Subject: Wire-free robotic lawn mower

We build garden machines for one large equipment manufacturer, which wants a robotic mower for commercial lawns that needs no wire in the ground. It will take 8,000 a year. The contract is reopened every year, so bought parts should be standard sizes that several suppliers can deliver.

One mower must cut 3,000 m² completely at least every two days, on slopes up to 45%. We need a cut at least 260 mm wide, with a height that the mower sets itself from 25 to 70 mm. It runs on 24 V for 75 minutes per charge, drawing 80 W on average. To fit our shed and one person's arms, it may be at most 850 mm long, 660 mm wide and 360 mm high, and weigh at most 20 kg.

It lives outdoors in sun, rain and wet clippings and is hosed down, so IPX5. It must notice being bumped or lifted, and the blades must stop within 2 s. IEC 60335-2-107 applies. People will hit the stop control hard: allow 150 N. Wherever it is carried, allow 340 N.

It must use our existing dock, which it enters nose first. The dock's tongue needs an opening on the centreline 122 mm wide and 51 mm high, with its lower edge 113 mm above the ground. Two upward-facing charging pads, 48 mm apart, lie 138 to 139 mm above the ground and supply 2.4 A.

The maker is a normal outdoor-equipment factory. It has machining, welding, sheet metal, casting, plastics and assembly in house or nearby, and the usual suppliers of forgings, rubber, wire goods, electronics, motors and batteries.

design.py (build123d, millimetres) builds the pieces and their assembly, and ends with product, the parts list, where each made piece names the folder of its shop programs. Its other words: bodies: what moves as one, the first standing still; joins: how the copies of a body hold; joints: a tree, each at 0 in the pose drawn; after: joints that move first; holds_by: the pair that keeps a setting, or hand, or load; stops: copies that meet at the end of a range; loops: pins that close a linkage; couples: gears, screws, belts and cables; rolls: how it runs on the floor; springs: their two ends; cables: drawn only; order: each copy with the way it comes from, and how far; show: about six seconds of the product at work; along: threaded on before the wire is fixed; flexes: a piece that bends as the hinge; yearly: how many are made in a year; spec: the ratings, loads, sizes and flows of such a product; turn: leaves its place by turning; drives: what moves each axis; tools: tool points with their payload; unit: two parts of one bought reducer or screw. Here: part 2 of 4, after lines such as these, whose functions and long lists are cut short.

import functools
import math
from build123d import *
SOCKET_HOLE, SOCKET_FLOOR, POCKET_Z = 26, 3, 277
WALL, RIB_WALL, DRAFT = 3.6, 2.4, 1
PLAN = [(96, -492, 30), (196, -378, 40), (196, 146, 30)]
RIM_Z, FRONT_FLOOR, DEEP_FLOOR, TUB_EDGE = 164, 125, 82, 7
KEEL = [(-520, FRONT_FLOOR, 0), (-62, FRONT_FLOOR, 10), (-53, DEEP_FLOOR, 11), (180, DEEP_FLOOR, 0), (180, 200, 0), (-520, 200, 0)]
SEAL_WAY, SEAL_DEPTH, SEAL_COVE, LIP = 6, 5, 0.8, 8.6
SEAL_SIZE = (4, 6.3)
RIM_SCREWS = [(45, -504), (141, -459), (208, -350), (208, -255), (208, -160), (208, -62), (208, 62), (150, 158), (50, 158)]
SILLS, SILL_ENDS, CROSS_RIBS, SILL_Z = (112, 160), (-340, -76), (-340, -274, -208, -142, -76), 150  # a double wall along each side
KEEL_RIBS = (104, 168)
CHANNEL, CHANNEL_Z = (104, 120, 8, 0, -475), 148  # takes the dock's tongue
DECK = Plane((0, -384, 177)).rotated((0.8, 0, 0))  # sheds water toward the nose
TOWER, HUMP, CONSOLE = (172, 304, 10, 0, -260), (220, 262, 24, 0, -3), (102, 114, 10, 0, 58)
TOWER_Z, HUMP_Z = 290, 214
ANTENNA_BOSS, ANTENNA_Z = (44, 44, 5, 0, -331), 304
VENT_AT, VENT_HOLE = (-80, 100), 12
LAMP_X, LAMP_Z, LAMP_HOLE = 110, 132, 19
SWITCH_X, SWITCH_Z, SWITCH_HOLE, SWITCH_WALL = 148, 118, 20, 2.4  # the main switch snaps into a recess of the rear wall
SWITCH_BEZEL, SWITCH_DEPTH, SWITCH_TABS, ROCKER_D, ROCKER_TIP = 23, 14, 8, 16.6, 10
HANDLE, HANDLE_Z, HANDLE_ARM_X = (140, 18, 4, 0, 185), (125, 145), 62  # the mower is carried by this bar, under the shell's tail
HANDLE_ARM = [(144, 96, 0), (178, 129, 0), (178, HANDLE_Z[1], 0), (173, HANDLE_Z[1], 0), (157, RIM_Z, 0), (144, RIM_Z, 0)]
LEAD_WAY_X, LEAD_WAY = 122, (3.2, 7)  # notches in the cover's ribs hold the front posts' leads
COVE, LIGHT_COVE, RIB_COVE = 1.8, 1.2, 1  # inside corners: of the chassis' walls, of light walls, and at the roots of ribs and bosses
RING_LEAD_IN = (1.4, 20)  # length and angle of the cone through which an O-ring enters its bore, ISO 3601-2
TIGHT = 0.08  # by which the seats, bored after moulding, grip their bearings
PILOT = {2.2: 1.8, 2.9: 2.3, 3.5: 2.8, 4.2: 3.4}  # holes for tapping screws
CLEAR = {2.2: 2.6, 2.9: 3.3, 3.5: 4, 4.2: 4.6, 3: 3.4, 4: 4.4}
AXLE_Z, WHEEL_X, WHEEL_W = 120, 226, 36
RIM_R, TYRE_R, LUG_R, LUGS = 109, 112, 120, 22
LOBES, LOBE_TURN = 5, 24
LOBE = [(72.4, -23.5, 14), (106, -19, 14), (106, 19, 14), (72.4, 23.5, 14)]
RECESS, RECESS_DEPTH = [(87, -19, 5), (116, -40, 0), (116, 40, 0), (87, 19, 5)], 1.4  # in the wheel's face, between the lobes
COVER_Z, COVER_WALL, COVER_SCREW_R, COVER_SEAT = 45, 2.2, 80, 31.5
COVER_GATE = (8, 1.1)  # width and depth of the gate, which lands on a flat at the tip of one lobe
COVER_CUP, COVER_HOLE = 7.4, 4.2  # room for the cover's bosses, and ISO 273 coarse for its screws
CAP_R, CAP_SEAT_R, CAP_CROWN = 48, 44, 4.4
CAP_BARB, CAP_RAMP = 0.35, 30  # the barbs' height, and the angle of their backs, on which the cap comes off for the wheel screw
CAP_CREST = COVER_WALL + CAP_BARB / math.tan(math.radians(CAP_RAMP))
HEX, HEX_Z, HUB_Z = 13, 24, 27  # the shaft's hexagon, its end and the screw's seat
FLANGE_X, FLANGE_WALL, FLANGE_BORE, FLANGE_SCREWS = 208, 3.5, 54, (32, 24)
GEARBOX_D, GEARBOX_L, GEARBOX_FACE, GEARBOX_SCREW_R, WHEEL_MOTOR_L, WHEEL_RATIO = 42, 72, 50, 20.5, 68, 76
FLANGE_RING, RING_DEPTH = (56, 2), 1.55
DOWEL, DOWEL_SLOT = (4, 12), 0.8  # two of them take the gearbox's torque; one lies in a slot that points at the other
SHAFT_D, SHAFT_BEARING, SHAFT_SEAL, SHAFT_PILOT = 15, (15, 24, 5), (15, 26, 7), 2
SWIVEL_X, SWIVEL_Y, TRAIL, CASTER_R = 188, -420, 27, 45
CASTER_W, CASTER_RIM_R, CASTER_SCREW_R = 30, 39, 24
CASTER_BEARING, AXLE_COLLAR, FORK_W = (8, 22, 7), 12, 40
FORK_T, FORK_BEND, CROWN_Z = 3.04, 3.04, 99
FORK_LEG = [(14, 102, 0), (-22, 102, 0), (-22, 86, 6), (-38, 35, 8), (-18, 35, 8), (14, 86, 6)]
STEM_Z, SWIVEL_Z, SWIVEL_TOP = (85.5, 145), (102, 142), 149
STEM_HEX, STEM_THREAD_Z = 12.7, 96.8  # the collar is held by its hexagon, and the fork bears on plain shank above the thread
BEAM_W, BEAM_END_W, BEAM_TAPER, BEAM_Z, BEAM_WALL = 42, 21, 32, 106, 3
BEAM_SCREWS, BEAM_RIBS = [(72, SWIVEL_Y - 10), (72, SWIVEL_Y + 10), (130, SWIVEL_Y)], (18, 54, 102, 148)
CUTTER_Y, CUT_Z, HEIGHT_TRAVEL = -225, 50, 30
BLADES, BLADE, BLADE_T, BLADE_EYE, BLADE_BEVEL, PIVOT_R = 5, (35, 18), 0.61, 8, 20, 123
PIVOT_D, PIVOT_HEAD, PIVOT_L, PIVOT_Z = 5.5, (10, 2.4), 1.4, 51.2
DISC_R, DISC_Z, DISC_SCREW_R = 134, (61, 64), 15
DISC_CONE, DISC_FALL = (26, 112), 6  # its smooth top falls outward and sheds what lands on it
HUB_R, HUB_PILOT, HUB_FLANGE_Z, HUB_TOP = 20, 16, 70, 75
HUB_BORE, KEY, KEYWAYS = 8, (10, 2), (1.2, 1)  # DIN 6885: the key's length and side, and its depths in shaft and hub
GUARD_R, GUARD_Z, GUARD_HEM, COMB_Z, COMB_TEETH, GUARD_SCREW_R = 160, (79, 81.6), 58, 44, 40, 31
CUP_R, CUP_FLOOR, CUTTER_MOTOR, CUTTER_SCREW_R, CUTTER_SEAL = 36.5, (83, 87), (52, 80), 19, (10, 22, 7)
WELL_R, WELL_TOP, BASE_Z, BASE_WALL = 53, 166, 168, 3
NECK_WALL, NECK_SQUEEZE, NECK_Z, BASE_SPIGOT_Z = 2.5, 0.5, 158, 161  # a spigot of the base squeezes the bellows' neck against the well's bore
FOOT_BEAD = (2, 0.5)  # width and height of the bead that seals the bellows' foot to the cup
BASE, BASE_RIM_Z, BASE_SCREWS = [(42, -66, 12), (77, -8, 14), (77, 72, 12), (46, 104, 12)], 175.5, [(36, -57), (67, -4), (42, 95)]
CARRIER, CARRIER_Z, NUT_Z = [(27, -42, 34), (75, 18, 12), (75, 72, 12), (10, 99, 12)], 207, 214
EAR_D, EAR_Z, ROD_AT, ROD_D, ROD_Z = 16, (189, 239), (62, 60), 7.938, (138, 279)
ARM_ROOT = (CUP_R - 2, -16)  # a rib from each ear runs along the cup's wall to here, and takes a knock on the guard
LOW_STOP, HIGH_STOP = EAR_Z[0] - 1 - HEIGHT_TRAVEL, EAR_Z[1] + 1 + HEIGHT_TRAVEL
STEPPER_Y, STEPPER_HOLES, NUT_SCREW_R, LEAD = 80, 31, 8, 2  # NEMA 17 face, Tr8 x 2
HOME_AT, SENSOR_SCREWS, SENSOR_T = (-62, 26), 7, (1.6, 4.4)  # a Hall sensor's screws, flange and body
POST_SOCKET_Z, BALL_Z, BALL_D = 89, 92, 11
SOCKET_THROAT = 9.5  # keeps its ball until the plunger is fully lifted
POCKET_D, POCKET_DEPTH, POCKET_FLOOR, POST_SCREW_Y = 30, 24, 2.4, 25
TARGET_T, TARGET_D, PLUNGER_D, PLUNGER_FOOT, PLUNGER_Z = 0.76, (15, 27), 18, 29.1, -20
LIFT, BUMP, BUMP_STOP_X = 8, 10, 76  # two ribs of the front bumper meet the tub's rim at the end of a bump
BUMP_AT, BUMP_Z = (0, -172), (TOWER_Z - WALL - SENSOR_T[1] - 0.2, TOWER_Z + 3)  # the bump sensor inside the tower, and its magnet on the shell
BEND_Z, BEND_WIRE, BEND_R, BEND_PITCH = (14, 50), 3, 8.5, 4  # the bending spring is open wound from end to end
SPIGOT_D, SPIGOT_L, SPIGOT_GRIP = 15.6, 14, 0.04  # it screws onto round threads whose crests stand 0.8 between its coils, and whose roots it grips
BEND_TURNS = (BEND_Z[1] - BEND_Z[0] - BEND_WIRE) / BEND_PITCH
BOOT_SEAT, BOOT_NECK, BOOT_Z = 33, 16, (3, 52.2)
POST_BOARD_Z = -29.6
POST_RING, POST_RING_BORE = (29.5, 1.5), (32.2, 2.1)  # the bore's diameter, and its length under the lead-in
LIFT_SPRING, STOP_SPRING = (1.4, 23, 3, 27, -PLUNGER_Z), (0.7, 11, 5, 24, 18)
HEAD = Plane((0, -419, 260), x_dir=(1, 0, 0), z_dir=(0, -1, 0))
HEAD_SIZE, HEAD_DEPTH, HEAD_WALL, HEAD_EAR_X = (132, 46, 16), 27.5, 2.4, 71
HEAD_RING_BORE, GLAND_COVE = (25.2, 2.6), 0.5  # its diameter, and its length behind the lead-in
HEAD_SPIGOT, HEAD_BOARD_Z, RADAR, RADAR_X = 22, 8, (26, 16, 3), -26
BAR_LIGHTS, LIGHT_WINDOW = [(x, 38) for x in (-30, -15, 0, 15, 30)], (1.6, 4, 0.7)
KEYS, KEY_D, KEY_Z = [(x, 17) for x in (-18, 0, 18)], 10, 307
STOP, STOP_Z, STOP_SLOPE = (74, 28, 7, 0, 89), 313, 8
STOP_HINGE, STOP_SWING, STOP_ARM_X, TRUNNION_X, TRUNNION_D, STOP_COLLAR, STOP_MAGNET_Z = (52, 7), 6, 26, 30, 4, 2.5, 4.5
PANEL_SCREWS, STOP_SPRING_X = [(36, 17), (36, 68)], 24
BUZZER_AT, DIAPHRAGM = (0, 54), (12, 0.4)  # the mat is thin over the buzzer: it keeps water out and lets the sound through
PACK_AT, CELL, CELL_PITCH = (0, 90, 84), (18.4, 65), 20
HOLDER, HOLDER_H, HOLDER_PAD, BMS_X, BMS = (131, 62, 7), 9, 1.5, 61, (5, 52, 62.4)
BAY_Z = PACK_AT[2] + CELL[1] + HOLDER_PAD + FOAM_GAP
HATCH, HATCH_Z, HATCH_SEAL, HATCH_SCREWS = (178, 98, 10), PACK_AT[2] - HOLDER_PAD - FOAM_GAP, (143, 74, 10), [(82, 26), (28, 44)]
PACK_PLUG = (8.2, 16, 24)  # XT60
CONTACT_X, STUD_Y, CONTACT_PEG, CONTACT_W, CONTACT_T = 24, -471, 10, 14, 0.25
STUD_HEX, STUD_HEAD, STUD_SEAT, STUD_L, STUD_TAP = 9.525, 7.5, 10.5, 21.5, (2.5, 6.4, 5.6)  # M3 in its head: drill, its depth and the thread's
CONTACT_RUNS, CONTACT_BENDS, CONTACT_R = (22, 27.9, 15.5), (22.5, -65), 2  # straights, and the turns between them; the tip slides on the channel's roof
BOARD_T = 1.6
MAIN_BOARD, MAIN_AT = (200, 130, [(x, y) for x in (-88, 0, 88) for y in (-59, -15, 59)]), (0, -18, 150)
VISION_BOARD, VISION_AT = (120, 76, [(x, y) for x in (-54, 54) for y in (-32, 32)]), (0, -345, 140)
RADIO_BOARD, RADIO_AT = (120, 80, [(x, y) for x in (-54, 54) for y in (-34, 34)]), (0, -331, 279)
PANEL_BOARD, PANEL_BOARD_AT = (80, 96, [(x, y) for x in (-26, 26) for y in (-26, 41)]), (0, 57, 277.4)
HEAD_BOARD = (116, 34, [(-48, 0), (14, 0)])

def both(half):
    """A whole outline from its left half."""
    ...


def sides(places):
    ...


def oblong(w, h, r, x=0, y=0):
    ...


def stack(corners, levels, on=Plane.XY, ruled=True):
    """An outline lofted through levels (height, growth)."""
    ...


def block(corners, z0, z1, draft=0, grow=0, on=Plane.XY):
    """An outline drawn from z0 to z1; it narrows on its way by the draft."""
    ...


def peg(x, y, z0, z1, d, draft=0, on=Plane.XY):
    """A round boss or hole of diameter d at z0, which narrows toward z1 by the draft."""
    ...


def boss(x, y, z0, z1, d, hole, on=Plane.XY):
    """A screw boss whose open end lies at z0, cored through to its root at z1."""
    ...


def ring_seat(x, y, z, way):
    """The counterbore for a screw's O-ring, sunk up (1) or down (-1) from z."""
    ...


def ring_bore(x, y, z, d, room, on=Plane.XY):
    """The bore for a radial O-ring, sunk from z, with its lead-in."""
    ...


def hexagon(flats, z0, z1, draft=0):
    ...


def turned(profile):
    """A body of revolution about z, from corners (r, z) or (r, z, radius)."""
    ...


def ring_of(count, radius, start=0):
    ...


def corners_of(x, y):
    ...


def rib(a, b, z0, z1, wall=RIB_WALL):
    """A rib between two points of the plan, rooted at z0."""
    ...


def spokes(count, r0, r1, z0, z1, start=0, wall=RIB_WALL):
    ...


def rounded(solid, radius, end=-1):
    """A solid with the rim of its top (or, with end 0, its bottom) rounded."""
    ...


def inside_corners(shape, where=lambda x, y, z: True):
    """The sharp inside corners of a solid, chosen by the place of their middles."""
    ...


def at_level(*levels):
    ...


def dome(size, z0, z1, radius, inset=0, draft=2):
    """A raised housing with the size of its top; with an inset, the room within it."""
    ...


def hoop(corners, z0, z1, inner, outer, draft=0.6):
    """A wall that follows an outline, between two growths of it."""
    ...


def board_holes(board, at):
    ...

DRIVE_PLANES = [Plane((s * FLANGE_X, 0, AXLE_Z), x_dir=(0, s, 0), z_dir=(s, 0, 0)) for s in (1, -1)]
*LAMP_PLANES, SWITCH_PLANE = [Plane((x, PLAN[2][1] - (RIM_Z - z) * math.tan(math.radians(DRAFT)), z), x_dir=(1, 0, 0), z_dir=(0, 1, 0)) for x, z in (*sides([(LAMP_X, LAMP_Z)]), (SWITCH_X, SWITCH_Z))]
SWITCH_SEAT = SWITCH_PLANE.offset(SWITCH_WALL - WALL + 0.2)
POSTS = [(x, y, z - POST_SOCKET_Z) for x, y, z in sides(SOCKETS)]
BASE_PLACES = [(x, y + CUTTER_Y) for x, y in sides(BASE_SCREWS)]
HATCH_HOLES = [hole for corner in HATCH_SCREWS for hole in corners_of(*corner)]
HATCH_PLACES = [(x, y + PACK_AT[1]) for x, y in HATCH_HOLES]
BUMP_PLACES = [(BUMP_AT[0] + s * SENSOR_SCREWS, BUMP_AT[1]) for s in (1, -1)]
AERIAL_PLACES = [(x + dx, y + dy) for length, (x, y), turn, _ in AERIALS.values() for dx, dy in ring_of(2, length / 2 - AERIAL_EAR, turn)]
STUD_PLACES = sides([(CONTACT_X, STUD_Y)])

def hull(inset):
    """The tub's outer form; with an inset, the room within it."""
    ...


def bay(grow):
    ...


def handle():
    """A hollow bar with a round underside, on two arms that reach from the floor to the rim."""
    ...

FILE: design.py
def plain_tub():
    """The tub as its two mould halves form it."""
    plan, front, deep = both(PLAN), FRONT_FLOOR + WALL, DEEP_FLOOR + WALL
    columns = [(x, y, FRONT_FLOOR, BASE_Z, 4.2) for x, y in BASE_PLACES] + [(x, y, FRONT_FLOOR if y < KEEL[1][0] else DEEP_FLOOR, MAIN_AT[2], 3.5) for x, y in board_holes(MAIN_BOARD, MAIN_AT)]
    blind = [(x, y, FRONT_FLOOR) for x, y in sides(BEAM_SCREWS)] + [(x, y, DEEP_FLOOR) for x, y in HATCH_PLACES]
    with BuildPart() as room:
        add(hull(WALL))
        add([dome(CHANNEL, FRONT_FLOOR - 8, CHANNEL_Z, 3, -WALL), bay(WALL), peg(0, CUTTER_Y, WELL_TOP, FRONT_FLOOR, 2 * WELL_R + 6, -DRAFT)], mode=Mode.SUBTRACT)
        for s in (1, -1):
            add([rib((s * x, SILL_ENDS[0] - 4), (s * x, SILL_ENDS[1] + 4), front - 1, SILL_Z) for x in SILLS], mode=Mode.SUBTRACT)
            add([rib((s * SILLS[0], y), (s * PLAN[2][0], y), front - 3, SILL_Z - 1) for y in CROSS_RIBS], mode=Mode.SUBTRACT)
            add([rib((s * 78, y), (s * PLAN[2][0], y), deep - 3, deep + 24) for y in (80, 104)], mode=Mode.SUBTRACT)
        add([rib((s * x, -18), (s * x, 18), deep - 1, AXLE_Z - GEARBOX_FACE / 2 - 0.5) for x in KEEL_RIBS for s in (1, -1)], mode=Mode.SUBTRACT)
        add([peg(x, y, z + 16.5, z, 8.6, -DRAFT) for x, y, z in blind] + [peg(x, y, CHANNEL_Z + STUD_SEAT, CHANNEL_Z, 16, -DRAFT) for x, y in STUD_PLACES], mode=Mode.SUBTRACT)
        add([boss(x, y, VISION_AT[2], front - 0.5, 7, PILOT[3.5]) for x, y in board_holes(VISION_BOARD, VISION_AT)], mode=Mode.SUBTRACT)
    with BuildPart() as tub:
        add(hull(0))
        add(stack(plan, [(RIM_Z - 9, -1), (RIM_Z - 7.4, LIP - 0.2), (RIM_Z, LIP)]))
        fillet(inside_corners(tub.part), COVE)
        add([peg(x, y, RIM_Z, RIM_Z - 14, 9.6, DRAFT) for x, y in sides(RIM_SCREWS)] + [handle()])
        fillet(inside_corners(tub.part, lambda x, y, z: abs(abs(x) - HANDLE_ARM_X) < 3 and y < HANDLE_ARM[-2][0] and z < RIM_Z - 8), COVE)
        add(room.part, mode=Mode.SUBTRACT)
        fillet(inside_corners(tub.part, lambda x, y, z: math.hypot(x, y - CUTTER_Y) < WELL_R + 5), COVE)
        fillet(inside_corners(tub.part, lambda x, y, z: y < CHANNEL[4] + CHANNEL[1] / 2 + 6 and abs(x) < CHANNEL[0] / 2 + 6 and z < CHANNEL_Z + WALL + 0.1), COVE)
        fillet(inside_corners(tub.part, lambda x, y, z: SILL_ENDS[0] - 10 < y < SILL_ENDS[1] + 6 and SILLS[0] - 6 < abs(x) < PLAN[2][0] - WALL), RIB_COVE)
        fillet(inside_corners(tub.part, lambda x, y, z: KEEL[2][0] < y < PLAN[2][1] - WALL and abs(x) < PLAN[2][0] - WALL and deep - 1 < z < deep + 25), RIB_COVE)
        add(rounded(hoop(plan, RIM_Z, RIM_Z - SEAL_DEPTH, 0, SEAL_WAY, DRAFT), SEAL_COVE, 0), mode=Mode.SUBTRACT)
        add([peg(0, CUTTER_Y, WELL_TOP, RIM_Z - 1, 2 * WELL_R + 6, -DRAFT)] + [peg(x, y, top, foot + 1, 2 * d + 0.6, -3) for x, y, foot, top, d in columns])
        fillet(inside_corners(tub.part, lambda x, y, z: z < front + 0.1 and any(math.dist((x, y), column[:2]) < 8 for column in columns)), LIGHT_COVE)
        add([dome(CHANNEL, FRONT_FLOOR - 8, CHANNEL_Z, 3), bay(0), peg(0, CUTTER_Y, WELL_TOP, FRONT_FLOOR - 1, 2 * WELL_R, -DRAFT)], mode=Mode.SUBTRACT)
        add([peg(x, y, top - 16, foot - 1, 2 * d - 3.4, -3) for x, y, foot, top, d in columns], mode=Mode.SUBTRACT)
        add([peg(x, y, top, top - 14, PILOT[d], 0.6) for x, y, _, top, d in columns] + [peg(x, y, z, z + 14, PILOT[4.2], 0.6) for x, y, z in blind], mode=Mode.SUBTRACT)
        add([peg(x, y, RIM_Z, RIM_Z - 15, PILOT[4.2], 0.6) for x, y in sides(RIM_SCREWS)], mode=Mode.SUBTRACT)
        add(block(oblong(PACK_PLUG[0] + 2.8, PACK_PLUG[1] + 6, 2, BMS_X - 0.9, PACK_AT[1]), BAY_Z + 5, BAY_Z - 1, DRAFT), mode=Mode.SUBTRACT)
        for x, y in STUD_PLACES:
            head = CHANNEL_Z + STUD_HEAD
            add([Pos(x, y) * Rot(Z=90) * hexagon(STUD_HEX + 0.15, head, CHANNEL_Z, -0.5), ring_seat(x, y, head, 1), peg(x, y, head, CHANNEL_Z + STUD_SEAT, 4.3, 0.5)], mode=Mode.SUBTRACT)
            add(peg(x, y - CONTACT_PEG, CHANNEL_Z, CHANNEL_Z - 2, 3, 2))
    return tub.part


def make_tub():
    wall = PLAN[2][0] - FLANGE_X - 2.4
    with BuildPart() as tub:
        add(plain_tub())
        for side in DRIVE_PLANES:
            add([peg(0, 0, 0, wall, FLANGE_BORE + 11, -0.6, side)] + [peg(u, v, 0, wall, 8.6, -0.6, side) for u, v in corners_of(*FLANGE_SCREWS)])
        fillet(inside_corners(tub.part, lambda x, y, z: abs(x) > PLAN[2][0] - 2 and math.hypot(y, z - AXLE_Z) < math.hypot(*FLANGE_SCREWS) + 5), LIGHT_COVE)
        for side in DRIVE_PLANES:
            add([peg(0, 0, 0, wall - 3, FLANGE_BORE + 0.9, 0.5, side), peg(0, 0, 0, -RING_DEPTH, FLANGE_RING[0] + 2 * FLANGE_RING[1] + 0.6, on=side)], mode=Mode.SUBTRACT)
            add([peg(u, v, 0, -13.4, PILOT[4.2], 0.6, side) for u, v in corners_of(*FLANGE_SCREWS)], mode=Mode.SUBTRACT)
        add([peg(0, 0, 1, -5, LAMP_HOLE + 0.1, 0.6, lamp) for lamp in LAMP_PLANES], mode=Mode.SUBTRACT)
        add([peg(0, 0, 0, 3, SWITCH_BEZEL + 1, -DRAFT, SWITCH_SEAT), peg(0, 0, 0, -4, SWITCH_HOLE + 0.1, 0.6, SWITCH_SEAT)], mode=Mode.SUBTRACT)
    return tub.part


def lid(inset):
    """The cover's outer form; with an inset, the room within it."""
    deck = rounded(block(both(PLAN), RIM_Z, 200, 3, -inset).split(DECK.offset(-inset), Keep.BOTTOM), 5 - inset)
    housings = [dome(TOWER, 172, TOWER_Z, 8, inset), dome(HUMP, 176, HUMP_Z, 8, inset), dome(CONSOLE, 200, TOWER_Z, 3, inset)]
    form = (deck + housings + dome(ANTENNA_BOSS, TOWER_Z - 4, ANTENNA_Z, 3, inset * 0.8, 8)).solid()
    return form.fillet(COVE + inset, inside_corners(form))


def plain_cover():
    """The cover as its two mould halves form it."""
    roof = TOWER_Z - WALL
    post_bosses = [(x, y + s * POST_SCREW_Y, z) for x, y, z in POSTS for s in (1, -1)]
    hangers = [(x, y, RADIO_AT[2]) for x, y in board_holes(RADIO_BOARD, RADIO_AT)] + [(x, y, PANEL_BOARD_AT[2] + BOARD_T) for x, y in board_holes(PANEL_BOARD, PANEL_BOARD_AT)]
    foot = POST_BOARD_Z + BOARD_T
    with BuildPart() as cover:
        add(lid(0))
        add([block(both(PLAN), RIM_Z, RIM_Z + WALL, 2, LIP)] + [peg(x, y, RIM_Z, RIM_Z + WALL, 11, 2) for x, y in sides(RIM_SCREWS)])
        fillet(inside_corners(cover.part, at_level(RIM_Z + WALL)), COVE)
        add(lid(WALL) - [rib((s * 94, y), (s * PLAN[2][0], y), 190, RIM_Z + 3) for y in CROSS_RIBS[:4] for s in (1, -1)], mode=Mode.SUBTRACT)
        fillet(inside_corners(cover.part), RIB_COVE)
        add([block(oblong(LEAD_WAY[0], 4, 0, s * LEAD_WAY_X, y), RIM_Z + LEAD_WAY[1], RIM_Z, -DRAFT) for y in CROSS_RIBS[:4] for s in (1, -1)], mode=Mode.SUBTRACT)
        for x, y, z in POSTS:
            level = DECK.origin.Z - WALL / 2 - (y - DECK.origin.Y) * DECK.z_dir.Y
            for px, py, d, end in [(x, y, POCKET_D + 7, -POCKET_DEPTH - POCKET_FLOOR), (x, y + POST_SCREW_Y, 7.4, foot), (x, y - POST_SCREW_Y, 7.4, foot)]:
                add([peg(px, py, level, z, d, DRAFT), peg(px, py, level, z + end, d, 0.6)])
        fillet(inside_corners(cover.part, lambda x, y, z: any(math.dist((x, y), post[:2]) < POST_SCREW_Y + 5 for post in POSTS)), LIGHT_COVE)
        add([rounded(peg(x, y, z, z - POCKET_DEPTH, POCKET_D + 0.2, 0.6), SEAL_COVE, 0) for x, y, z in POSTS] + [ring_bore(x, y, z, *POST_RING_BORE) for x, y, z in POSTS], mode=Mode.SUBTRACT)
        add([peg(x, y, z + a, z + b, PILOT[3.5], 0.6) for x, y, z in post_bosses for a, b in ((0, -13), (foot, foot + 12))], mode=Mode.SUBTRACT)
        add([peg(x, y, z, roof + 1, 6, -DRAFT) for x, y, z in hangers])
        add([peg(x, y, z, z + 9, PILOT[2.9], 0.6) for x, y, z in hangers], mode=Mode.SUBTRACT)
        add([peg(x, y, BUMP_Z[0] + SENSOR_T[0], roof + 1, 5, -DRAFT) for x, y in BUMP_PLACES + AERIAL_PLACES])
        add([peg(x, y, BUMP_Z[0], TOWER_Z - 1.1, PILOT[2.2], 0.3) for x, y in BUMP_PLACES + AERIAL_PLACES], mode=Mode.SUBTRACT)
        add([boss(s * STOP_SPRING_X, STOP[4], TOWER_Z + 4, TOWER_Z, 8.8, 5) for s in (1, -1)])
        add([block(oblong(3, 8, 0.8, s * TRUNNION_X, STOP_HINGE[0]), TOWER_Z, TOWER_Z + STOP_HINGE[1] - TRUNNION_D / 2 - 0.1, DRAFT) for s in (1, -1)])
        add([peg(x, y, RIM_Z + WALL, RIM_Z, CLEAR[4.2], 0.5) for x, y in sides(RIM_SCREWS)] + [peg(*VENT_AT, HUMP_Z, HUMP_Z - WALL, VENT_HOLE + 0.1, 0.5)], mode=Mode.SUBTRACT)
        add([peg(x, y, TOWER_Z, roof, d, 0.5) for places, d in ((KEYS, 6), ([*BAR_LIGHTS, BUZZER_AT], 4), (sides(PANEL_SCREWS), CLEAR[3.5])) for x, y in places], mode=Mode.SUBTRACT)
    return cover.part


def make_cover():
    with BuildPart() as cover:
        add(plain_cover())
        add([peg(0, 0, 0, -7.5, HEAD_SPIGOT + 8, -DRAFT, HEAD)] + [peg(x, 0, 0, -7.5, 7.2, -DRAFT, HEAD) for x in (HEAD_EAR_X, -HEAD_EAR_X)])
        add([peg(0, 0, 0, -11, HEAD_SPIGOT + 0.2, 0.5, HEAD), ring_bore(0, 0, 0, *HEAD_RING_BORE, HEAD)], mode=Mode.SUBTRACT)
        add([peg(x, 0, 0, -7.8, PILOT[3.5], 0.6, HEAD) for x in (HEAD_EAR_X, -HEAD_EAR_X)], mode=Mode.SUBTRACT)
    return cover.part


def make_main_seal():
    width, height = SEAL_SIZE
    with BuildPart() as seal:
        add(hoop(both(PLAN), 0, height, (SEAL_WAY - width) / 2, (SEAL_WAY + width) / 2, 2))
    return seal.part


def make_front_beam():
    end = [(SWIVEL_X - BEAM_TAPER, -BEAM_W / 2, 20), (SWIVEL_X, -BEAM_END_W / 2, 0), (SWIVEL_X, BEAM_END_W / 2, 0), (SWIVEL_X - BEAM_TAPER, BEAM_W / 2, 20)]
    beam_plan, (low, high), seat, width = both([(x, SWIVEL_Y + y, r) for x, y, r in end]), SWIVEL_Z, CASTER_BEARING[1] - TIGHT, CASTER_BEARING[2]
    under, ends = FRONT_FLOOR - BEAM_WALL, [Pos(0, SWIVEL_Y) * Rot(Z=turn) * Pos(SWIVEL_X) for turn in (0, 180)]
    with BuildPart() as beam:
        add(rounded(block(beam_plan, BEAM_Z, FRONT_FLOOR, DRAFT), 3))
        add([swivel * peg(0, 0, BEAM_Z, SWIVEL_TOP, seat + 6.4, 0.6) for swivel in ends])
        fillet(inside_corners(beam.part), LIGHT_COVE)
        add(block(beam_plan, BEAM_Z, under, DRAFT, -BEAM_WALL) - [swivel * peg(0, 0, BEAM_Z, under, seat + 6.4, -0.6) for swivel in ends], mode=Mode.SUBTRACT)
        add([rib((s * x, SWIVEL_Y - 19), (s * x, SWIVEL_Y + 19), under + 1, BEAM_Z + 2) for x in BEAM_RIBS for s in (1, -1)])
        fillet(inside_corners(beam.part), LIGHT_COVE)
        add([swivel * peg(0, 0, BEAM_Z, low, seat + 6.4, 0.6) for swivel in ends])
        for swivel in ends:
            add(swivel * turned([(0, low), (seat / 2 + 0.4, low), (seat / 2, low + 0.5), (seat / 2, low + width), (10, low + width), (9.75, high - width),
                                           (seat / 2, high - width), (seat / 2, high), (seat / 2 + 0.2, SWIVEL_TOP), (0, SWIVEL_TOP)]), mode=Mode.SUBTRACT)
        add([peg(x, y, FRONT_FLOOR, under, CLEAR[4.2], 0.5) for x, y in sides(BEAM_SCREWS)], mode=Mode.SUBTRACT)
    return beam.part


def make_hatch():
    plate, way, top = oblong(*HATCH), oblong(*HATCH_SEAL), DEEP_FLOOR - HATCH_Z
    with BuildPart() as hatch:
        add(rounded(block(plate, 0, -3, 2), 1.5, 0))
        add([hoop(way, 0, top, a, b) for a, b in ((-4, -2.2), (2.2, 4))])
        add([peg(x, y, 0, top, 8.4, 2) for x, y in HATCH_HOLES])
        add([rib((-74, y), (74, y), -3, -8) for y in (-36, 0, 36)])
        add([peg(x, y, top, -3, CLEAR[4.2], 0.5) for x, y in HATCH_HOLES], mode=Mode.SUBTRACT)
    return hatch.part


def make_hatch_seal():
    with BuildPart() as seal:
        add(hoop(oblong(*HATCH_SEAL), 0, 3.2, -1.4, 1.4, 2))
    return seal.part


def folded_strip(runs, turns, radius, thickness):
    """The side view of a strip that starts along +x with its underside on y = 0."""
    here, way, under, over = Vector(0, 0), Vector(1, 0), [], []
    for run, turn in zip(runs, [*turns, 0]):
        up = way.rotate(Axis.Z, 90)
        under.append(Edge.make_line(here, here + way * run))
        over.append(Edge.make_line(here + up * thickness, here + way * run + up * thickness))
        here += way * run
        if turn:
            axis = Axis(here + up * (radius + thickness if turn > 0 else -radius), (0, 0, 1))
            swung = lambda p: [axis.position + (p - axis.position).rotate(Axis.Z, turn * share) for share in (0, 0.5, 1)]
            under.append(Edge.make_three_point_arc(*swung(here)))
            over.append(Edge.make_three_point_arc(*swung(here + up * thickness)))
            here, way = swung(here)[2], way.rotate(Axis.Z, turn)
    return Face(Wire([*under, Edge.make_line(under[-1] @ 1, over[-1] @ 1), *over, Edge.make_line(over[0] @ 0, under[0] @ 0)]))


CONTACT_HOLES = [(5, 3.2), (5 + CONTACT_PEG, 3.2)]  # peg and screw


def make_contact_stud():
    """The contact is screwed to its head and the terminal clamped between two nuts, so that no plastic lies in either joint."""
    drill, deep, tapped = STUD_TAP
    with BuildPart() as stud:
        add([hexagon(STUD_HEX, 0, STUD_HEAD), turned([(0, STUD_HEAD), (2, STUD_HEAD), (2, STUD_L - 0.4), (1.6, STUD_L), (0, STUD_L)])])
        add(turned([(0, 0), (1.5, 0), (1.5, tapped), (drill / 2, tapped), (drill / 2, deep), (0, deep + 0.75)]), mode=Mode.SUBTRACT)
    return stud.part


def make_charging_contact():
    with BuildPart() as contact:
        with BuildSketch(Plane.XZ):
            add(folded_strip(CONTACT_RUNS, CONTACT_BENDS, CONTACT_R, CONTACT_T))
        extrude(amount=CONTACT_W / 2, both=True)
        add([peg(x, 0, -1, 2, d) for x, d in CONTACT_HOLES], mode=Mode.SUBTRACT)
    return contact.part


# ---- Drive wheels; z points outward along the axle

GEARBOX_SCREWS, GEARBOX_DOWELS = ring_of(4, GEARBOX_SCREW_R, 45), ring_of(2, GEARBOX_SCREW_R)


def make_motor_flange():
    (_, seat, width), (_, seal, lip) = SHAFT_BEARING, SHAFT_SEAL
    shoulder = SHAFT_PILOT + width
    end = shoulder + 1.5 + lip + 0.5
    (round_at, slot_at), fit, deep = GEARBOX_DOWELS, DOWEL[0] + 0.04, DOWEL[1] / 2 + 0.5
    with BuildPart() as flange:
        add(block(oblong(78, 64, 7), 0, FLANGE_WALL, 2))
        add([peg(0, 0, 0, end, seal + 5.6, DRAFT), peg(0, 0, 0, -5, FLANGE_BORE, 0.6)] + spokes(4, 14, 30, FLANGE_WALL, FLANGE_WALL + 5))
        add([peg(x, y, FLANGE_WALL, FLANGE_WALL + 5.5, DOWEL[0] + 4.8, DRAFT) for x, y in GEARBOX_DOWELS])
        add(turned([(0, -5), (GEARBOX_FACE / 2 + 0.2, -5), (GEARBOX_FACE / 2 + 0.1, 0), (seat / 2 + 0.4, 0), (seat / 2 + 0.12, 0.5), (seat / 2 + 0.12, SHAFT_PILOT), ((seat - TIGHT) / 2, SHAFT_PILOT + 0.3), ((seat - TIGHT) / 2, shoulder), (10.3, shoulder), (10.4, shoulder + 1.5),
                    (seal / 2, shoulder + 1.5), (seal / 2, end - 0.5), (seal / 2 + 0.4, end), (0, end)]), mode=Mode.SUBTRACT)
        add([cut for x, y in GEARBOX_SCREWS for cut in (peg(x, y, FLANGE_WALL, 0, CLEAR[4], 0.5), ring_seat(x, y, 0, 1))], mode=Mode.SUBTRACT)
        add([peg(*round_at, 0, deep, fit), peg(*round_at, 0, 0.5, fit + 0.8, 45)], mode=Mode.SUBTRACT)
        with BuildSketch():
            with Locations(slot_at):
                SlotCenterToCenter(DOWEL_SLOT, fit)
        extrude(amount=deep, mode=Mode.SUBTRACT)
        chamfer(flange.faces().filter_by(Plane.XY).sort_by_distance((*slot_at, 0))[0].inner_wires().sort_by_distance((*slot_at, 0))[0].edges(), 0.4)
        add([peg(x, y, FLANGE_WALL, 0, CLEAR[4.2], 0.5) for x, y in corners_of(*FLANGE_SCREWS)], mode=Mode.SUBTRACT)
    return flange.part


@functools.cache
def make_wheel():
    face, cups = WHEEL_W - WALL, ring_of(LOBES, COVER_SCREW_R)
    with BuildPart() as wheel:
        add(turned([(0, HEX_Z), (25, HEX_Z, 3), (26, face, 1.5), (RIM_R - WALL - 0.4, face, 1.5), (RIM_R - WALL, 0), (RIM_R, 0), (RIM_R - 0.4, WHEEL_W - 1), (RIM_R - 1.4, WHEEL_W), (23.3, WHEEL_W, 2), (22.3, HUB_Z, 1), (0, HUB_Z)]))
        add([peg(0, 0, HEX_Z + 1, 6, 22, DRAFT)] + spokes(2 * LOBES, 24, RIM_R - 1.5, face + 1, 4, 18, 2.8) + spokes(2 * LOBES, 9, 26, HEX_Z + 1, 9, 18, 1.8))
        add(turned([(59.6, face + 1), (60, 5), (62.2, 5), (62.6, face + 1)]))
        add(spokes(2 * LOBES, RIM_R - 2, RIM_R + 0.7, 0, WHEEL_W - 6, wall=4))  # keys for the tyre
        add([peg(x, y, face + 1, COVER_SEAT - 2.5, 12.6, 2) for x, y in cups])
        fillet(inside_corners(wheel.part, lambda x, y, z: 30 < math.hypot(x, y) < RIM_R - WALL + 0.1), RIB_COVE)
        add([peg(x, y, COVER_SEAT, WHEEL_W, COVER_CUP, -2) for x, y in cups] + [peg(x, y, COVER_SEAT, COVER_SEAT - 3, COVER_HOLE, 0.5) for x, y in cups], mode=Mode.SUBTRACT)
        recess = block(RECESS, WHEEL_W - RECESS_DEPTH, WHEEL_W, -25) & peg(0, 0, face, WHEEL_W, 2 * (RIM_R - WALL - 0.6), -10)
        add([Rot(Z=360 * (k + 0.5) / LOBES) * recess for k in range(LOBES)], mode=Mode.SUBTRACT)
        add([hexagon(HEX + 0.15, HEX_Z, 6, -0.5), hexagon(HEX + 0.3, 6.8, 6, -35), peg(0, 0, HUB_Z, HEX_Z, 6.5, DRAFT)], mode=Mode.SUBTRACT)
    return wheel.part


def make_tyre():
    middle = WHEEL_W / 2
    lug = [(TYRE_R - 2, -3.8, 0), (LUG_R, -1.6, 0.5), (LUG_R, 1.6, 0.5), (TYRE_R - 2, 3.8, 0)]
    with BuildPart() as tyre:
        add(turned([(RIM_R, 0), (TYRE_R - 1.4, 0), (TYRE_R - 0.6, 0.8), (TYRE_R, middle), (TYRE_R - 0.6, WHEEL_W - 1.8), (TYRE_R - 1.4, WHEEL_W - 1), (RIM_R - 0.4, WHEEL_W - 1)]))
        for end, start in ((WHEEL_W - 2.4, 0), (1.4, 180 / LUGS)):
            add([Rot(Z=start + 360 * k / LUGS) * block(lug, middle, end, DRAFT) for k in range(LUGS)])
        add(make_wheel(), mode=Mode.SUBTRACT)
    return tyre.part

def make_wheel_cover():
    star = [(*tuple(Vector(x, y).rotate(Axis.Z, 360 * k / LOBES))[:2], r) for k in range(LOBES) for x, y, r in LOBE]
    ridge, dish = COVER_Z - 2.5, COVER_Z - 4.5

    def form(t):
        body = stack(star, [(WHEEL_W, -t), (ridge - 3 - t / 2, -0.5 - t), (ridge - t, -4 - t / 2)])
        return body - stack(star, [(dish - t, -12.5 + t / 4), (ridge - t, -7.5 + t / 4)]) + turned([(0, dish - 3), (62 - t / 3, dish - 3), (62 - t / 3, dish - t), (CAP_R + 3 - t / 3, COVER_Z - t), (0, COVER_Z - t)])

    with BuildPart() as cover:
        add(form(0))
        add(form(COVER_WALL), mode=Mode.SUBTRACT)
        add([peg(x, y, COVER_SEAT, dish - 1, 6.6, -0.6) for x, y in ring_of(LOBES, COVER_SCREW_R)])
        add([peg(x, y, COVER_SEAT, dish - 1.2, PILOT[3.5], 0.6) for x, y in ring_of(LOBES, COVER_SCREW_R)], mode=Mode.SUBTRACT)
        add(peg(0, 0, COVER_Z - COVER_WALL, COVER_Z, 2 * CAP_SEAT_R, -3), mode=Mode.SUBTRACT)
        add(block(oblong(1, COVER_GATE[0] + 1, 0, LOBE[1][0] - 0.5), WHEEL_W, WHEEL_W + COVER_GATE[1] + 0.2, 0.6))
    return cover.part


def make_hub_cap():
    skirt, tip = CAP_SEAT_R - 0.2, CAP_SEAT_R + CAP_BARB
    back = (tip - skirt + 1) / math.tan(math.radians(CAP_RAMP))
    barb = turned([(skirt - 1, -5.6), (skirt - 0.3, -5.6), (tip, -CAP_CREST - 0.3), (tip, -CAP_CREST), (skirt - 1, back - CAP_CREST)])
    with BuildPart() as cap:
        add(turned([(0, CAP_CROWN - 2.2), (38, CAP_CROWN - 2.7), (skirt - 1.8, 0), (skirt - 1.7, -6), (skirt - 0.15, -6), (skirt, 0), (CAP_R, 0), (CAP_R - 0.1, 1.2), (CAP_R - 2, 2.2), (42.5, 2.2, 1),
                    (39, CAP_CROWN - 0.5, 2), (12, CAP_CROWN), (0, CAP_CROWN)]))
        add([barb & block(oblong(20, 10, 0, x, y), -6, 0) for x, y in corners_of(32, 31)])
    return cap.part


# ---- Casters


def make_fork():
    inner, outer = FORK_W / 2, FORK_W / 2 + FORK_T
    section = [(outer, 0, 0), (outer, CROWN_Z, FORK_BEND + FORK_T), (-outer, CROWN_Z, FORK_BEND + FORK_T), (-outer, 0, 0),
               (-inner, 0, 0), (-inner, CROWN_Z - FORK_T, FORK_BEND), (inner, CROWN_Z - FORK_T, FORK_BEND), (inner, 0, 0)]
    with BuildPart() as fork:
        add(block(section, -50, 50, on=Plane.XZ))
        add(block(FORK_LEG, -40, 40, on=Plane.YZ), mode=Mode.INTERSECT)
        add([peg(0, 0, 90, 100, 8.2), peg(-TRAIL, CASTER_R, -40, 40, 5.3, on=Plane.YZ)], mode=Mode.SUBTRACT)
    return fork.part


STEM_GROOVE = (3.8, SWIVEL_Z[1] + 0.2, SWIVEL_Z[1] + 1.1)  # DIN 471, 8 x 0.8
STEM_CENTRE = 2.4


def make_stem():
    (foot, top), (groove, g0, g1), collar = STEM_Z, STEM_GROOVE, SWIVEL_Z[0]
    with BuildPart() as stem:
        add(turned([(0, foot), (3.2, foot), (4, foot + 0.8), (4, CROWN_Z), (6, CROWN_Z), (6, collar), (4, collar),
                    (4, g0), (groove, g0), (groove, g1), (4, g1), (4, top - 0.5), (3.5, top), (STEM_CENTRE * math.tan(math.radians(30)), top), (0, top - STEM_CENTRE)]))
        add(hexagon(STEM_HEX, CROWN_Z, collar - 0.5))
    return stem.part


def make_swivel_cap():
    r = CASTER_BEARING[1] / 2 + 0.35
    with BuildPart() as cap:
        add(turned([(0, 0), (r - 1.7, 0), (r - 1.6, -4), (r - 0.5, -4), (r, -3.4), (r + 0.1, 0), (r + 2.8, 0), (r + 2.7, 1.8, 1), (0, 1.8)]))
    return cap.part


AXLE_BAR, AXLE_TAP = 11.112, (4.2, 13, 10)  # 7/16 inch bar; M5: drill, its depth and the thread's


def make_caster_axle():
    end, collar, (_, deep, _) = FORK_W / 2, AXLE_COLLAR / 2, AXLE_TAP
    half = [(0, end - deep - 1.26), (2.1, end - deep), (2.1, end - AXLE_TAP[2]), (2.5, end - AXLE_TAP[2]), (2.5, end), (3.6, end), (4, end - 0.4), (4, collar), (AXLE_BAR / 2, collar)]
    with BuildPart() as axle:
        add(turned([(r, -z) for r, z in half] + half[::-1]))
    return axle.part


def make_caster_half():
    side, seat, width = CASTER_W / 2 + 1, CASTER_BEARING[1] - TIGHT, CASTER_BEARING[2]
    lip = AXLE_COLLAR / 2 + width
    bosses, wells = ring_of(3, CASTER_SCREW_R, 30), ring_of(3, CASTER_SCREW_R, 90)
    with BuildPart() as half:
        add(turned([(seat / 2 + 0.3, 0), (seat / 2 + 2.8, 0), (seat / 2 + 3, side - 2.6), (CASTER_RIM_R - 2.9, side - 2.6), (CASTER_RIM_R - 2.7, 0), (CASTER_RIM_R - 0.5, 0), (CASTER_RIM_R, side - 2),
                    (CASTER_RIM_R + 1.5, side - 2), (CASTER_RIM_R + 1.4, side, 1.2), (4.6, side), (4.5, lip + 1), (9.5, lip + 1), (9.6, lip), (seat / 2, lip), (seat / 2, lip - width)]))
        add([peg(x, y, 0, side - 1, 6.6, -0.6) for x, y in bosses] + [peg(x, y, 0, side - 1, 11.6, -0.6) for x, y in wells])
        add([peg(x, y, 0, side - 2.6, PILOT[3.5], 0.6) for x, y in bosses], mode=Mode.SUBTRACT)
        add([peg(x, y, 3, side, 7.4, -0.6) for x, y in wells] + [peg(x, y, 3, 0, CLEAR[3.5], 0.5) for x, y in wells], mode=Mode.SUBTRACT)
    return half.part


def make_caster_tyre():
    half, bore = CASTER_W / 2 - 1, CASTER_RIM_R - 0.4
    with BuildPart() as tyre:
        add(turned([(bore, -half), (CASTER_R - 2, -half, 3), (CASTER_R, -2.5, 16), (CASTER_R, 2.5, 16), (CASTER_R - 2, half, 3), (bore, half), (bore - 0.5, 0)]))
    return tyre.part


# ---- Cutter and its lift

CUP_BOSSES, CUTTER_SCREWS, NUT_SCREWS = ring_of(4, GUARD_SCREW_R, 45), ring_of(4, CUTTER_SCREW_R), [(x, y + STEPPER_Y) for x, y in ring_of(4, NUT_SCREW_R, 45)]
STEPPER_SCREWS = [(x, y + STEPPER_Y) for x, y in corners_of(STEPPER_HOLES / 2, STEPPER_HOLES / 2)]
HOME_PLACES = [(HOME_AT[0] + s * SENSOR_SCREWS, HOME_AT[1]) for s in (1, -1)]
SEAL_Z = CUP_FLOOR[1] - 3.5 - CUTTER_SEAL[2]


def make_motor_cup():
    (under, floor), (low, high), plate, seat, bush = CUP_FLOOR, EAR_Z, CARRIER_Z + BASE_WALL, CUTTER_SEAL[1] / 2, 5.05
    with BuildPart() as cup:
        add([rounded(peg(0, 0, under, CARRIER_Z, 2 * CUP_R, -0.6), 1.5, 0), peg(0, 0, under, SEAL_Z - 0.5, 28, DRAFT)])
        add(block(both(CARRIER), CARRIER_Z, plate + 6, DRAFT))
        add([block(both(CARRIER), plate, plate + 6, -DRAFT, -2.6), peg(0, 0, floor, plate, 2 * CUP_R - 6, -0.6)], mode=Mode.SUBTRACT)
        add([peg(x, y, floor - 1, floor + 9.5, 7, DRAFT) for x, y in CUP_BOSSES] + [peg(x, y, plate - 1, NUT_Z, 5.8, DRAFT) for x, y in NUT_SCREWS])
        add([peg(x, y, CARRIER_Z + 1, end, EAR_D, 0.6) for x, y in sides([ROD_AT]) for end in EAR_Z] + [peg(*HOME_AT, plate - 1, plate + 2.4, 14.6, 3)])
        add([rib((s * ARM_ROOT[0], ARM_ROOT[1]), (s * (ROD_AT[0] - 2), ROD_AT[1] - 6), plate - 1, high - 10) for s in (1, -1)])
        add([rib(*sides([(ROD_AT[0] - 6.4, ROD_AT[1])]), plate - 1, plate + 10), rib((0, 37), (0, 68), plate - 1, plate + 5)])
        fillet(inside_corners(cup.part, at_level(under, CARRIER_Z)), COVE)
        fillet(inside_corners(cup.part, at_level(floor, plate)), RIB_COVE)
        add(turned([(0, SEAL_Z - 0.5), (seat + 0.4, SEAL_Z - 0.5), (seat, SEAL_Z), (seat, floor - 3.5), (8.5, floor - 3.5), (8.6, floor - 2), (seat + 0.05, floor - 2), (seat + 0.05, floor), (0, floor)]), mode=Mode.SUBTRACT)
        add([cut for x, y in CUTTER_SCREWS for cut in (peg(x, y, under, floor, CLEAR[4], 0.5), ring_seat(x, y, floor, -1))], mode=Mode.SUBTRACT)
        add([peg(x, y, under, under + 11, PILOT[3.5], 0.6) for x, y in CUP_BOSSES], mode=Mode.SUBTRACT)
        for x, y in sides([ROD_AT]):
            add(Pos(x, y) * turned([(0, low), (bush, low), (bush, low + 9.5), (4.75, low + 9.5), (4.45, high - 9.5), (bush, high - 9.5), (bush, high), (0, high)]), mode=Mode.SUBTRACT)
        add([peg(0, STEPPER_Y, NUT_Z, CARRIER_Z, 10.5, 0.6), peg(*HOME_AT, CARRIER_Z, CARRIER_Z + 3, 10.1)], mode=Mode.SUBTRACT)
        add([peg(x, y, NUT_Z, CARRIER_Z, PILOT[2.9], 0.6) for x, y in NUT_SCREWS], mode=Mode.SUBTRACT)
    return cup.part


def rod_socket(x, y, floor, mouth):
    """Slotted across, so that each rod finds the place of its bushes before its screws are tightened."""
    width = ROD_D + 0.16
    return block(oblong(width + 0.4, width, width / 2 - 0.1, x, y), floor, mouth, -0.6)


def make_lift_base():
    top, rods, well, r = BASE_Z + BASE_WALL, sides([ROD_AT]), EAR_D + 2, WELL_R - NECK_WALL + NECK_SQUEEZE
    with BuildPart() as base:
        add(block(both(BASE), BASE_Z, BASE_RIM_Z, DRAFT))
        add(block(both(BASE), top, BASE_RIM_Z, -DRAFT, -2.6), mode=Mode.SUBTRACT)
        add(peg(0, 0, top - 1, BASE_RIM_Z, 2 * CUP_R + 11, DRAFT))
        add([peg(x, y, BASE_Z + 1, z, d, 0.6) for x, y in rods for z, d in ((LOW_STOP - BASE_WALL, well + 6), (ROD_Z[0] - 3, 14.6))])
        add([peg(x, y, BASE_Z + 1, BASE_Z - 3, 5.6, DRAFT) for x, y in HOME_PLACES] + [rib((s * 24, 32), (s * 24, 102), top - 1, BASE_RIM_Z - 0.5) for s in (1, -1)])
        add([peg(0, 0, BASE_Z, BASE_RIM_Z, 2 * CUP_R + 6, -DRAFT), peg(0, STEPPER_Y, BASE_Z, top, 22.1)] + [peg(x, y, LOW_STOP, top, well, -DRAFT) for x, y in rods], mode=Mode.SUBTRACT)
        fillet(inside_corners(base.part, at_level(top, LOW_STOP)), RIB_COVE)
        fillet(inside_corners(base.part, lambda x, y, z: z < top and any(math.dist((x, y), rod) < well for rod in rods)), RIB_COVE)
        add(turned([(r - RIB_WALL, BASE_Z), (r - RIB_WALL + 0.15, BASE_SPIGOT_Z), (r - 0.7, BASE_SPIGOT_Z), (r - 0.06, BASE_SPIGOT_Z + 1.4), (r, BASE_Z)]))
        fillet(inside_corners(base.part, lambda x, y, z: z < top and math.hypot(x, y) < WELL_R), RIB_COVE)
        add([rod_socket(x, y, ROD_Z[0], LOW_STOP) for x, y in rods] + [peg(x, y, ROD_Z[0], ROD_Z[0] - 3, CLEAR[4], 0.5) for x, y in rods], mode=Mode.SUBTRACT)
        add([peg(x, y, top, BASE_Z - 3, d, 0.3) for places, d in ((sides(BASE_SCREWS), CLEAR[4.2]), (STEPPER_SCREWS, CLEAR[3]), (HOME_PLACES, PILOT[2.2])) for x, y in places], mode=Mode.SUBTRACT)
    return base.part


def make_lift_bridge():
    x, socket = ROD_AT[0], ROD_Z[1] - HIGH_STOP
    with BuildPart() as bridge:
        add(block(oblong(2 * x + 19, 19, 9), 0, BASE_WALL, 2))
        add([peg(s * x, 0, 1, socket + 3, 14.6, DRAFT) for s in (1, -1)] + [rib((6 - x, 0), (x - 6, 0), 1, socket - 1)])
        add([rod_socket(s * x, 0, socket, 0) for s in (1, -1)] + [peg(s * x, 0, socket, socket + 3, CLEAR[4], 0.5) for s in (1, -1)], mode=Mode.SUBTRACT)
    return bridge.part


ROD_TAP = (3.3, 12, 9)  # M4: drill, its depth and the thread's


def make_guide_rod():
    end, r, (drill, deep, thread) = (ROD_Z[1] - ROD_Z[0]) / 2, ROD_D / 2, ROD_TAP
    half = [(0, end - deep - 1), (drill / 2, end - deep), (drill / 2, end - thread), (2, end - thread), (2, end), (r - 0.5, end), (r, end - 0.5)]
    with BuildPart() as rod:
        add(turned([(r, -z) for r, z in half] + half[::-1]))
    return rod.part


def folds(z0, z1, inner, outer, count, wall):
    """Both sides of a bellows' wall, from z0 up to z1: (outside, inside), each starting and ending on an inner fold."""
    line = [((inner, outer)[k % 2], z0 + (z1 - z0) * k / (2 * count)) for k in range(2 * count + 1)]
    spread = wall * math.hypot(outer - inner, line[1][1] - z0) / (line[1][1] - z0) / 2
    return [(r + spread, z, 0.6 + 0.8 * (k % 2)) for k, (r, z) in enumerate(line)], [(r - spread, z, 1.4 - 0.8 * (k % 2)) for k, (r, z) in enumerate(line)][::-1]


def make_cutter_bellows():
    foot, floor, top = GUARD_Z[1] - 0.15, CUP_FLOOR[0] + 0.15, BASE_Z + 0.2
    hole, neck, (width, rise) = 26, WELL_R + NECK_SQUEEZE / 2, FOOT_BEAD
    outside, inside = folds(foot + 7, top - 7, 42, 50, 6, 1.1)
    with BuildPart() as bellows:
        add(turned([(hole, foot), (outside[0][0], foot), *outside[:-2], (neck, NECK_Z, 2), (neck, WELL_TOP - 0.2), (WELL_R + 3, WELL_TOP - 0.2), (WELL_R + 3, top),
                    (neck - NECK_WALL, top, RIB_COVE), (neck - NECK_WALL, NECK_Z, 1), *inside[2:], (inside[0][0], floor),
                    (hole + width, floor), (hole + width - rise, floor + rise), (hole + rise, floor + rise), (hole, floor)]))
        add([peg(x, y, foot, foot + 3, 3.5) for x, y in CUP_BOSSES], mode=Mode.SUBTRACT)
    return bellows.part


GUARD_GATE = 57


def make_guard():
    under, top = GUARD_Z
    tooth = oblong(4.2, 9, 0.8, GUARD_R - 0.3)
    with BuildPart() as guard:
        add(turned([(24.5, under), (GUARD_R - 3.4, under, 3), (GUARD_R - 2.7, GUARD_HEM), (GUARD_R, GUARD_HEM), (GUARD_R - 0.8, top, 5.6), (25.8, top), (25.75, CUP_FLOOR[0]), (24.6, CUP_FLOOR[0])]))
        add([Rot(Z=360 * k / COMB_TEETH) * block(tooth, GUARD_HEM, end, 0.6) for k in range(COMB_TEETH) for end in (COMB_Z, top - 7)])
        add(spokes(10, 56, GUARD_R - 8, top - 1, top + 5, wall=1.9) + spokes(10, 36, 110, under + 1, under - 4, 18, 1.9) + [peg(GUARD_GATE, 0, top - 1, top + 5, 4.2, DRAFT)])
        add([peg(x, y, top, under, CLEAR[3.5], 0.5) for x, y in CUP_BOSSES], mode=Mode.SUBTRACT)
    return guard.part


def make_disc_hub():
    """It is keyed to the shaft, and drawn against its shoulder by the end screw."""
    (foot, seat), bore = DISC_Z, HUB_BORE / 2
    with BuildPart() as hub:
        add(turned([(bore + 0.3, foot), (HUB_PILOT / 2 - 0.5, foot), (HUB_PILOT / 2, foot + 0.5), (HUB_PILOT / 2, seat), (HUB_R, seat), (HUB_R, HUB_FLANGE_Z), (10, HUB_FLANGE_Z),
                    (10, HUB_TOP - 0.5), (9.5, HUB_TOP), (bore + 0.3, HUB_TOP), (bore, HUB_TOP - 0.3), (bore, foot + 0.3)]))
        add([peg(x, y, seat, HUB_FLANGE_Z, 4) for x, y in ring_of(3, DISC_SCREW_R, 60)], mode=Mode.SUBTRACT)
        add(block(oblong(2 * KEYWAYS[1], KEY[1], 0, bore), foot, HUB_TOP), mode=Mode.SUBTRACT)
    return hub.part


def make_disc():
    (under, top), (inner, outer), pivots = DISC_Z, DISC_CONE, ring_of(BLADES, PIVOT_R)
    sole, brim = under - DISC_FALL, top - DISC_FALL
    with BuildPart() as disc:
        add(turned([(HUB_PILOT / 2 + 0.05, under), (inner, under), (outer, sole), (DISC_R - 0.1, sole), (DISC_R, brim), (outer, brim, 40), (inner, top, 40), (HUB_PILOT / 2 + 0.1, top)]))
        add([peg(x, y, sole + 1, PIVOT_Z, 10.6, 2) for x, y in pivots])
        add([vane & turned([(0, sole), (outer, sole), (outer, sole + 1), (0, under + 2)]) for vane in spokes(2 * BLADES, HUB_R + 3, outer - 14, under + 1, sole + 0.3, 18, 2)])
        add([peg(x, y, PIVOT_Z, PIVOT_Z + 6, 5) for x, y in pivots] + [peg(x, y, PIVOT_Z + 6, brim, 4.3, 0.5) for x, y in pivots], mode=Mode.SUBTRACT)
        add([peg(x, y, under, top, CLEAR[4], DRAFT) for x, y in ring_of(3, DISC_SCREW_R, 60)], mode=Mode.SUBTRACT)
    return disc.part


BLADE_OUTLINE = oblong(*BLADE, 0.6, BLADE[0] / 2 - BLADE_EYE)
BLADE_HOLE = PIVOT_D + 0.3


def make_blade():
    edge, run = BLADE[1] / 2, 2 * BLADE_T / math.tan(math.radians(BLADE_BEVEL))
    with BuildPart() as blade:
        add(block(BLADE_OUTLINE, 0, BLADE_T))
        add(peg(0, 0, 0, BLADE_T, BLADE_HOLE), mode=Mode.SUBTRACT)
        with BuildSketch(Plane.YZ):
            for s in (1, -1):
                Polygon(*[(s * edge, 0.05), (s * edge, 2 * BLADE_T + 0.05), (s * (edge - run), 2 * BLADE_T + 0.05)][::s], align=None)
        extrude(amount=BLADE[0], both=True, mode=Mode.SUBTRACT)
    return blade.part


PIVOT_THREAD, PIVOT_SOCKET, PIVOT_RELIEF = 6, (3, 1.6), (3.1, 1.1)


def make_blade_screw():
    """A shoulder screw whose shoulder ends at z = 0; its thread points up."""
    (head, height), under, (neck, relief) = PIVOT_HEAD, -PIVOT_L, PIVOT_RELIEF
    with BuildPart() as screw:
        add(turned([(0, under - height), (head / 2, under - height, 0.8), (head / 2, under, 0.3), (PIVOT_D / 2, under), (PIVOT_D / 2, 0), (neck / 2, 0), (neck / 2, relief), (2, relief), (2, PIVOT_THREAD - 0.4), (1.6, PIVOT_THREAD), (0, PIVOT_THREAD)]))
        add(hexagon(PIVOT_SOCKET[0], under - height, under - height + PIVOT_SOCKET[1]), mode=Mode.SUBTRACT)
    return screw.part


# ---- Shell posts


def make_target():
    with BuildPart() as target:
        with BuildSketch():
            Circle(TARGET_D[1] / 2)
            Circle(TARGET_D[0] / 2, mode=Mode.SUBTRACT)
        extrude(amount=TARGET_T)
    return target.part


def helical(wire, radius, z, turns):
    """Round wire that rises from z by the bending spring's pitch, right-handed."""
    path = Edge.make_helix(BEND_PITCH, turns * BEND_PITCH, radius, (0, 0, z))
    return Solid.sweep(Face(Wire.make_circle(wire / 2, Plane(path @ 0, z_dir=path % 0))), Wire([path]), is_frenet=True)


def spigot(profile, low):
    """A hollow spigot that rises from low, with the round thread in which the bending spring lies."""
    wire = BEND_WIRE + 0.1
    turn = helical(wire, BEND_R + (wire - BEND_WIRE + SPIGOT_GRIP) / 2, BEND_Z[0] + BEND_WIRE / 2, 1)
    first = math.floor((low - BEND_Z[0] - wire) / BEND_PITCH)
    body = turned(profile)
    for k in range(first, first + math.ceil(SPIGOT_L / BEND_PITCH) + 2):
        body -= Pos(Z=k * BEND_PITCH) * turn
    return body


def make_plunger():
    r, foot, floor, top = PLUNGER_D / 2, PLUNGER_FOOT / 2, TARGET_T - POCKET_DEPTH, BEND_Z[0] + SPIGOT_L
    with BuildPart() as plunger:
        add(turned([(6.2, floor - 0.7), (TARGET_D[0] / 2 - 0.14, floor - 0.7), (TARGET_D[0] / 2 - 0.12, floor), (foot, floor + 0.15), (foot, PLUNGER_Z - 0.1), (r, PLUNGER_Z + 0.02), (r - 0.35, BEND_Z[0]),
                    (4.6, BEND_Z[0]), (5.9, BEND_Z[0] - 3)]))
        add(spigot([(4.6, BEND_Z[0]), (SPIGOT_D / 2, BEND_Z[0]), (SPIGOT_D / 2, top - 1.2), (SPIGOT_D / 2 - 1.2, top), (0, top), (0, top - 2.4), (4.4, top - 2.4)], BEND_Z[0]))
    return plunger.part


def make_post_cap():
    stop, seat, bore = PLUNGER_Z + LIFT, BOOT_SEAT / 2, PLUNGER_D / 2 + 0.05
    collar, under = POST_RING_BORE[0] / 2 - 0.2, -RING_LEAD_IN[0]
    with BuildPart() as cap:
        add([peg(0, 0, 0, BOOT_Z[0], 38, 2), block(oblong(10, 2 * POST_SCREW_Y + 10, 4.9), 0, BOOT_Z[0], 2)])
        # A collar fills the pocket's lead-in, and pushes the O-ring down into the plain bore.
        add(turned([(12.45, stop), (POCKET_D / 2 - 0.35, stop), (POCKET_D / 2 - 0.1, under), (collar, under), (collar, 0), (12.2, 0)]))
        add([turned([(seat - 2.2, 2), (seat + 0.1, 2), (seat, 8, 0.8), (seat - 2, 8)]), peg(0, 0, 2, 11, 2 * bore + 4.6, DRAFT)])
        add([peg(0, 0, 11, 0, 2 * bore, -0.5)] + [peg(0, s * POST_SCREW_Y, BOOT_Z[0], 0, CLEAR[3.5], 0.5) for s in (1, -1)], mode=Mode.SUBTRACT)
    return cap.part


def make_ball_top():
    low, collar, groove, neck = BEND_Z[1] - SPIGOT_L, BEND_Z[1], BOOT_Z[1], BALL_Z - 3
    with BuildPart() as top:
        add(turned([(4.4, collar), (SPIGOT_D / 2 + 1, collar), (10.5, collar + 0.1), (10.5, groove - 0.05), (BOOT_NECK / 2, groove),
                    (BOOT_NECK / 2, groove + 3.6), (10.5, groove + 3.65), (10.5, groove + 5.6), (7.4, groove + 7), (3.6, neck - 3), (3.6, neck), (1.6, neck), (4.3, groove + 6)]))
        add(spigot([(4.55, low), (SPIGOT_D / 2 - 1.2, low), (SPIGOT_D / 2, low + 1.2), (SPIGOT_D / 2, collar), (4.4, collar)], low))
        with Locations((0, 0, BALL_Z)):
            Sphere(BALL_D / 2)
        add(peg(0, 0, neck - 4, BALL_Z + 2.4, 3.5, DRAFT), mode=Mode.SUBTRACT)
    return top.part


def make_post_bellows():
    (foot, neck), seat = BOOT_Z, BOOT_SEAT / 2 - 0.4
    outside, inside = folds(foot + 9, neck - 3, 14.5, 19.5, 4, 1)
    with BuildPart() as boot:
        add(turned([(seat, foot), (seat + 2, foot), (seat + 2, foot + 6), *outside, (outside[0][0], neck + 3.6, 2), (BOOT_NECK / 2 - 0.3, neck + 3.6), (BOOT_NECK / 2 - 0.3, neck),
                    (inside[0][0], neck), *inside, (seat, foot + 5.6)]))
    return boot.part


def make_socket():
    """It stands about the centre of its ball."""
    top, r = POST_SOCKET_Z - BALL_Z, SOCKET_HOLE / 2
    under, lip = top - SOCKET_FLOOR, -math.sqrt(BALL_D**2 - SOCKET_THROAT**2) / 2
    with BuildPart() as socket:
        add(turned([(0, lip), (SOCKET_THROAT / 2, lip), (6.4, -7), (7.7, -7), (8, -1.5), (10.2, -1.5), (10.6, under - 3.5), (r + 5, under - 3.5), (r + 5, under), (r, under), (r, top),
                    (r + 1, top), (r + 1, top + 1), (r - 1, top + 4), (9.4, top + 4), (8.4, 8.5, 3), (0, 8.5)]))
        Sphere(BALL_D / 2 + 0.03, mode=Mode.SUBTRACT)
    return socket.part


def coil(spring):
    wire, outside, *_, fitted = spring
    with BuildPart() as tube:
        with BuildSketch():
            Circle(outside / 2)
            Circle(outside / 2 - wire, mode=Mode.SUBTRACT)
        extrude(amount=fitted)
    return tube.part


def make_lift_spring():
    return coil(LIFT_SPRING)


def make_bending_spring():
    with BuildPart() as spring:
        add(helical(BEND_WIRE, BEND_R, BEND_WIRE / 2, BEND_TURNS))
    return spring.part


def make_stop_spring():
    return coil(STOP_SPRING)


# ---- Sensor head


def make_sensor_housing():
    rim = oblong(*HEAD_SIZE)
    with BuildPart() as housing:
        add([block(rim, 0, HEAD_DEPTH, 0.6, 0.3), block(oblong(2 * HEAD_EAR_X + 11, 11, 5.4), 0, HEAD_WALL, 2), peg(0, 0, 0, -7, HEAD_SPIGOT, 0.6)])
        add(peg(0, 0, 0, -RING_LEAD_IN[0], HEAD_RING_BORE[0] - 0.4, DRAFT))  # fills the bore's lead-in behind the O-ring
        add(block(rim, HEAD_DEPTH, HEAD_WALL, 0.6, -2), mode=Mode.SUBTRACT)
        add([peg(x, y, HEAD_BOARD_Z, HEAD_WALL, 5, -DRAFT) for x, y in HEAD_BOARD[2]])
        fillet(inside_corners(housing.part, at_level(HEAD_WALL)), LIGHT_COVE)
        fillet(inside_corners(housing.part, lambda x, y, z: z < 0.01 and math.hypot(x, y) < HEAD_RING_BORE[0] / 2), GLAND_COVE)
        add([peg(x, y, HEAD_BOARD_Z, 1.8, PILOT[2.2], 0.6) for x, y in HEAD_BOARD[2]], mode=Mode.SUBTRACT)
        add([peg(0, 0, HEAD_WALL, -7, HEAD_SPIGOT - 4.4, 0.6)] + [peg(x, 0, HEAD_WALL, 0, CLEAR[3.5], 0.5) for x in (HEAD_EAR_X, -HEAD_EAR_X)], mode=Mode.SUBTRACT)
    return housing.part
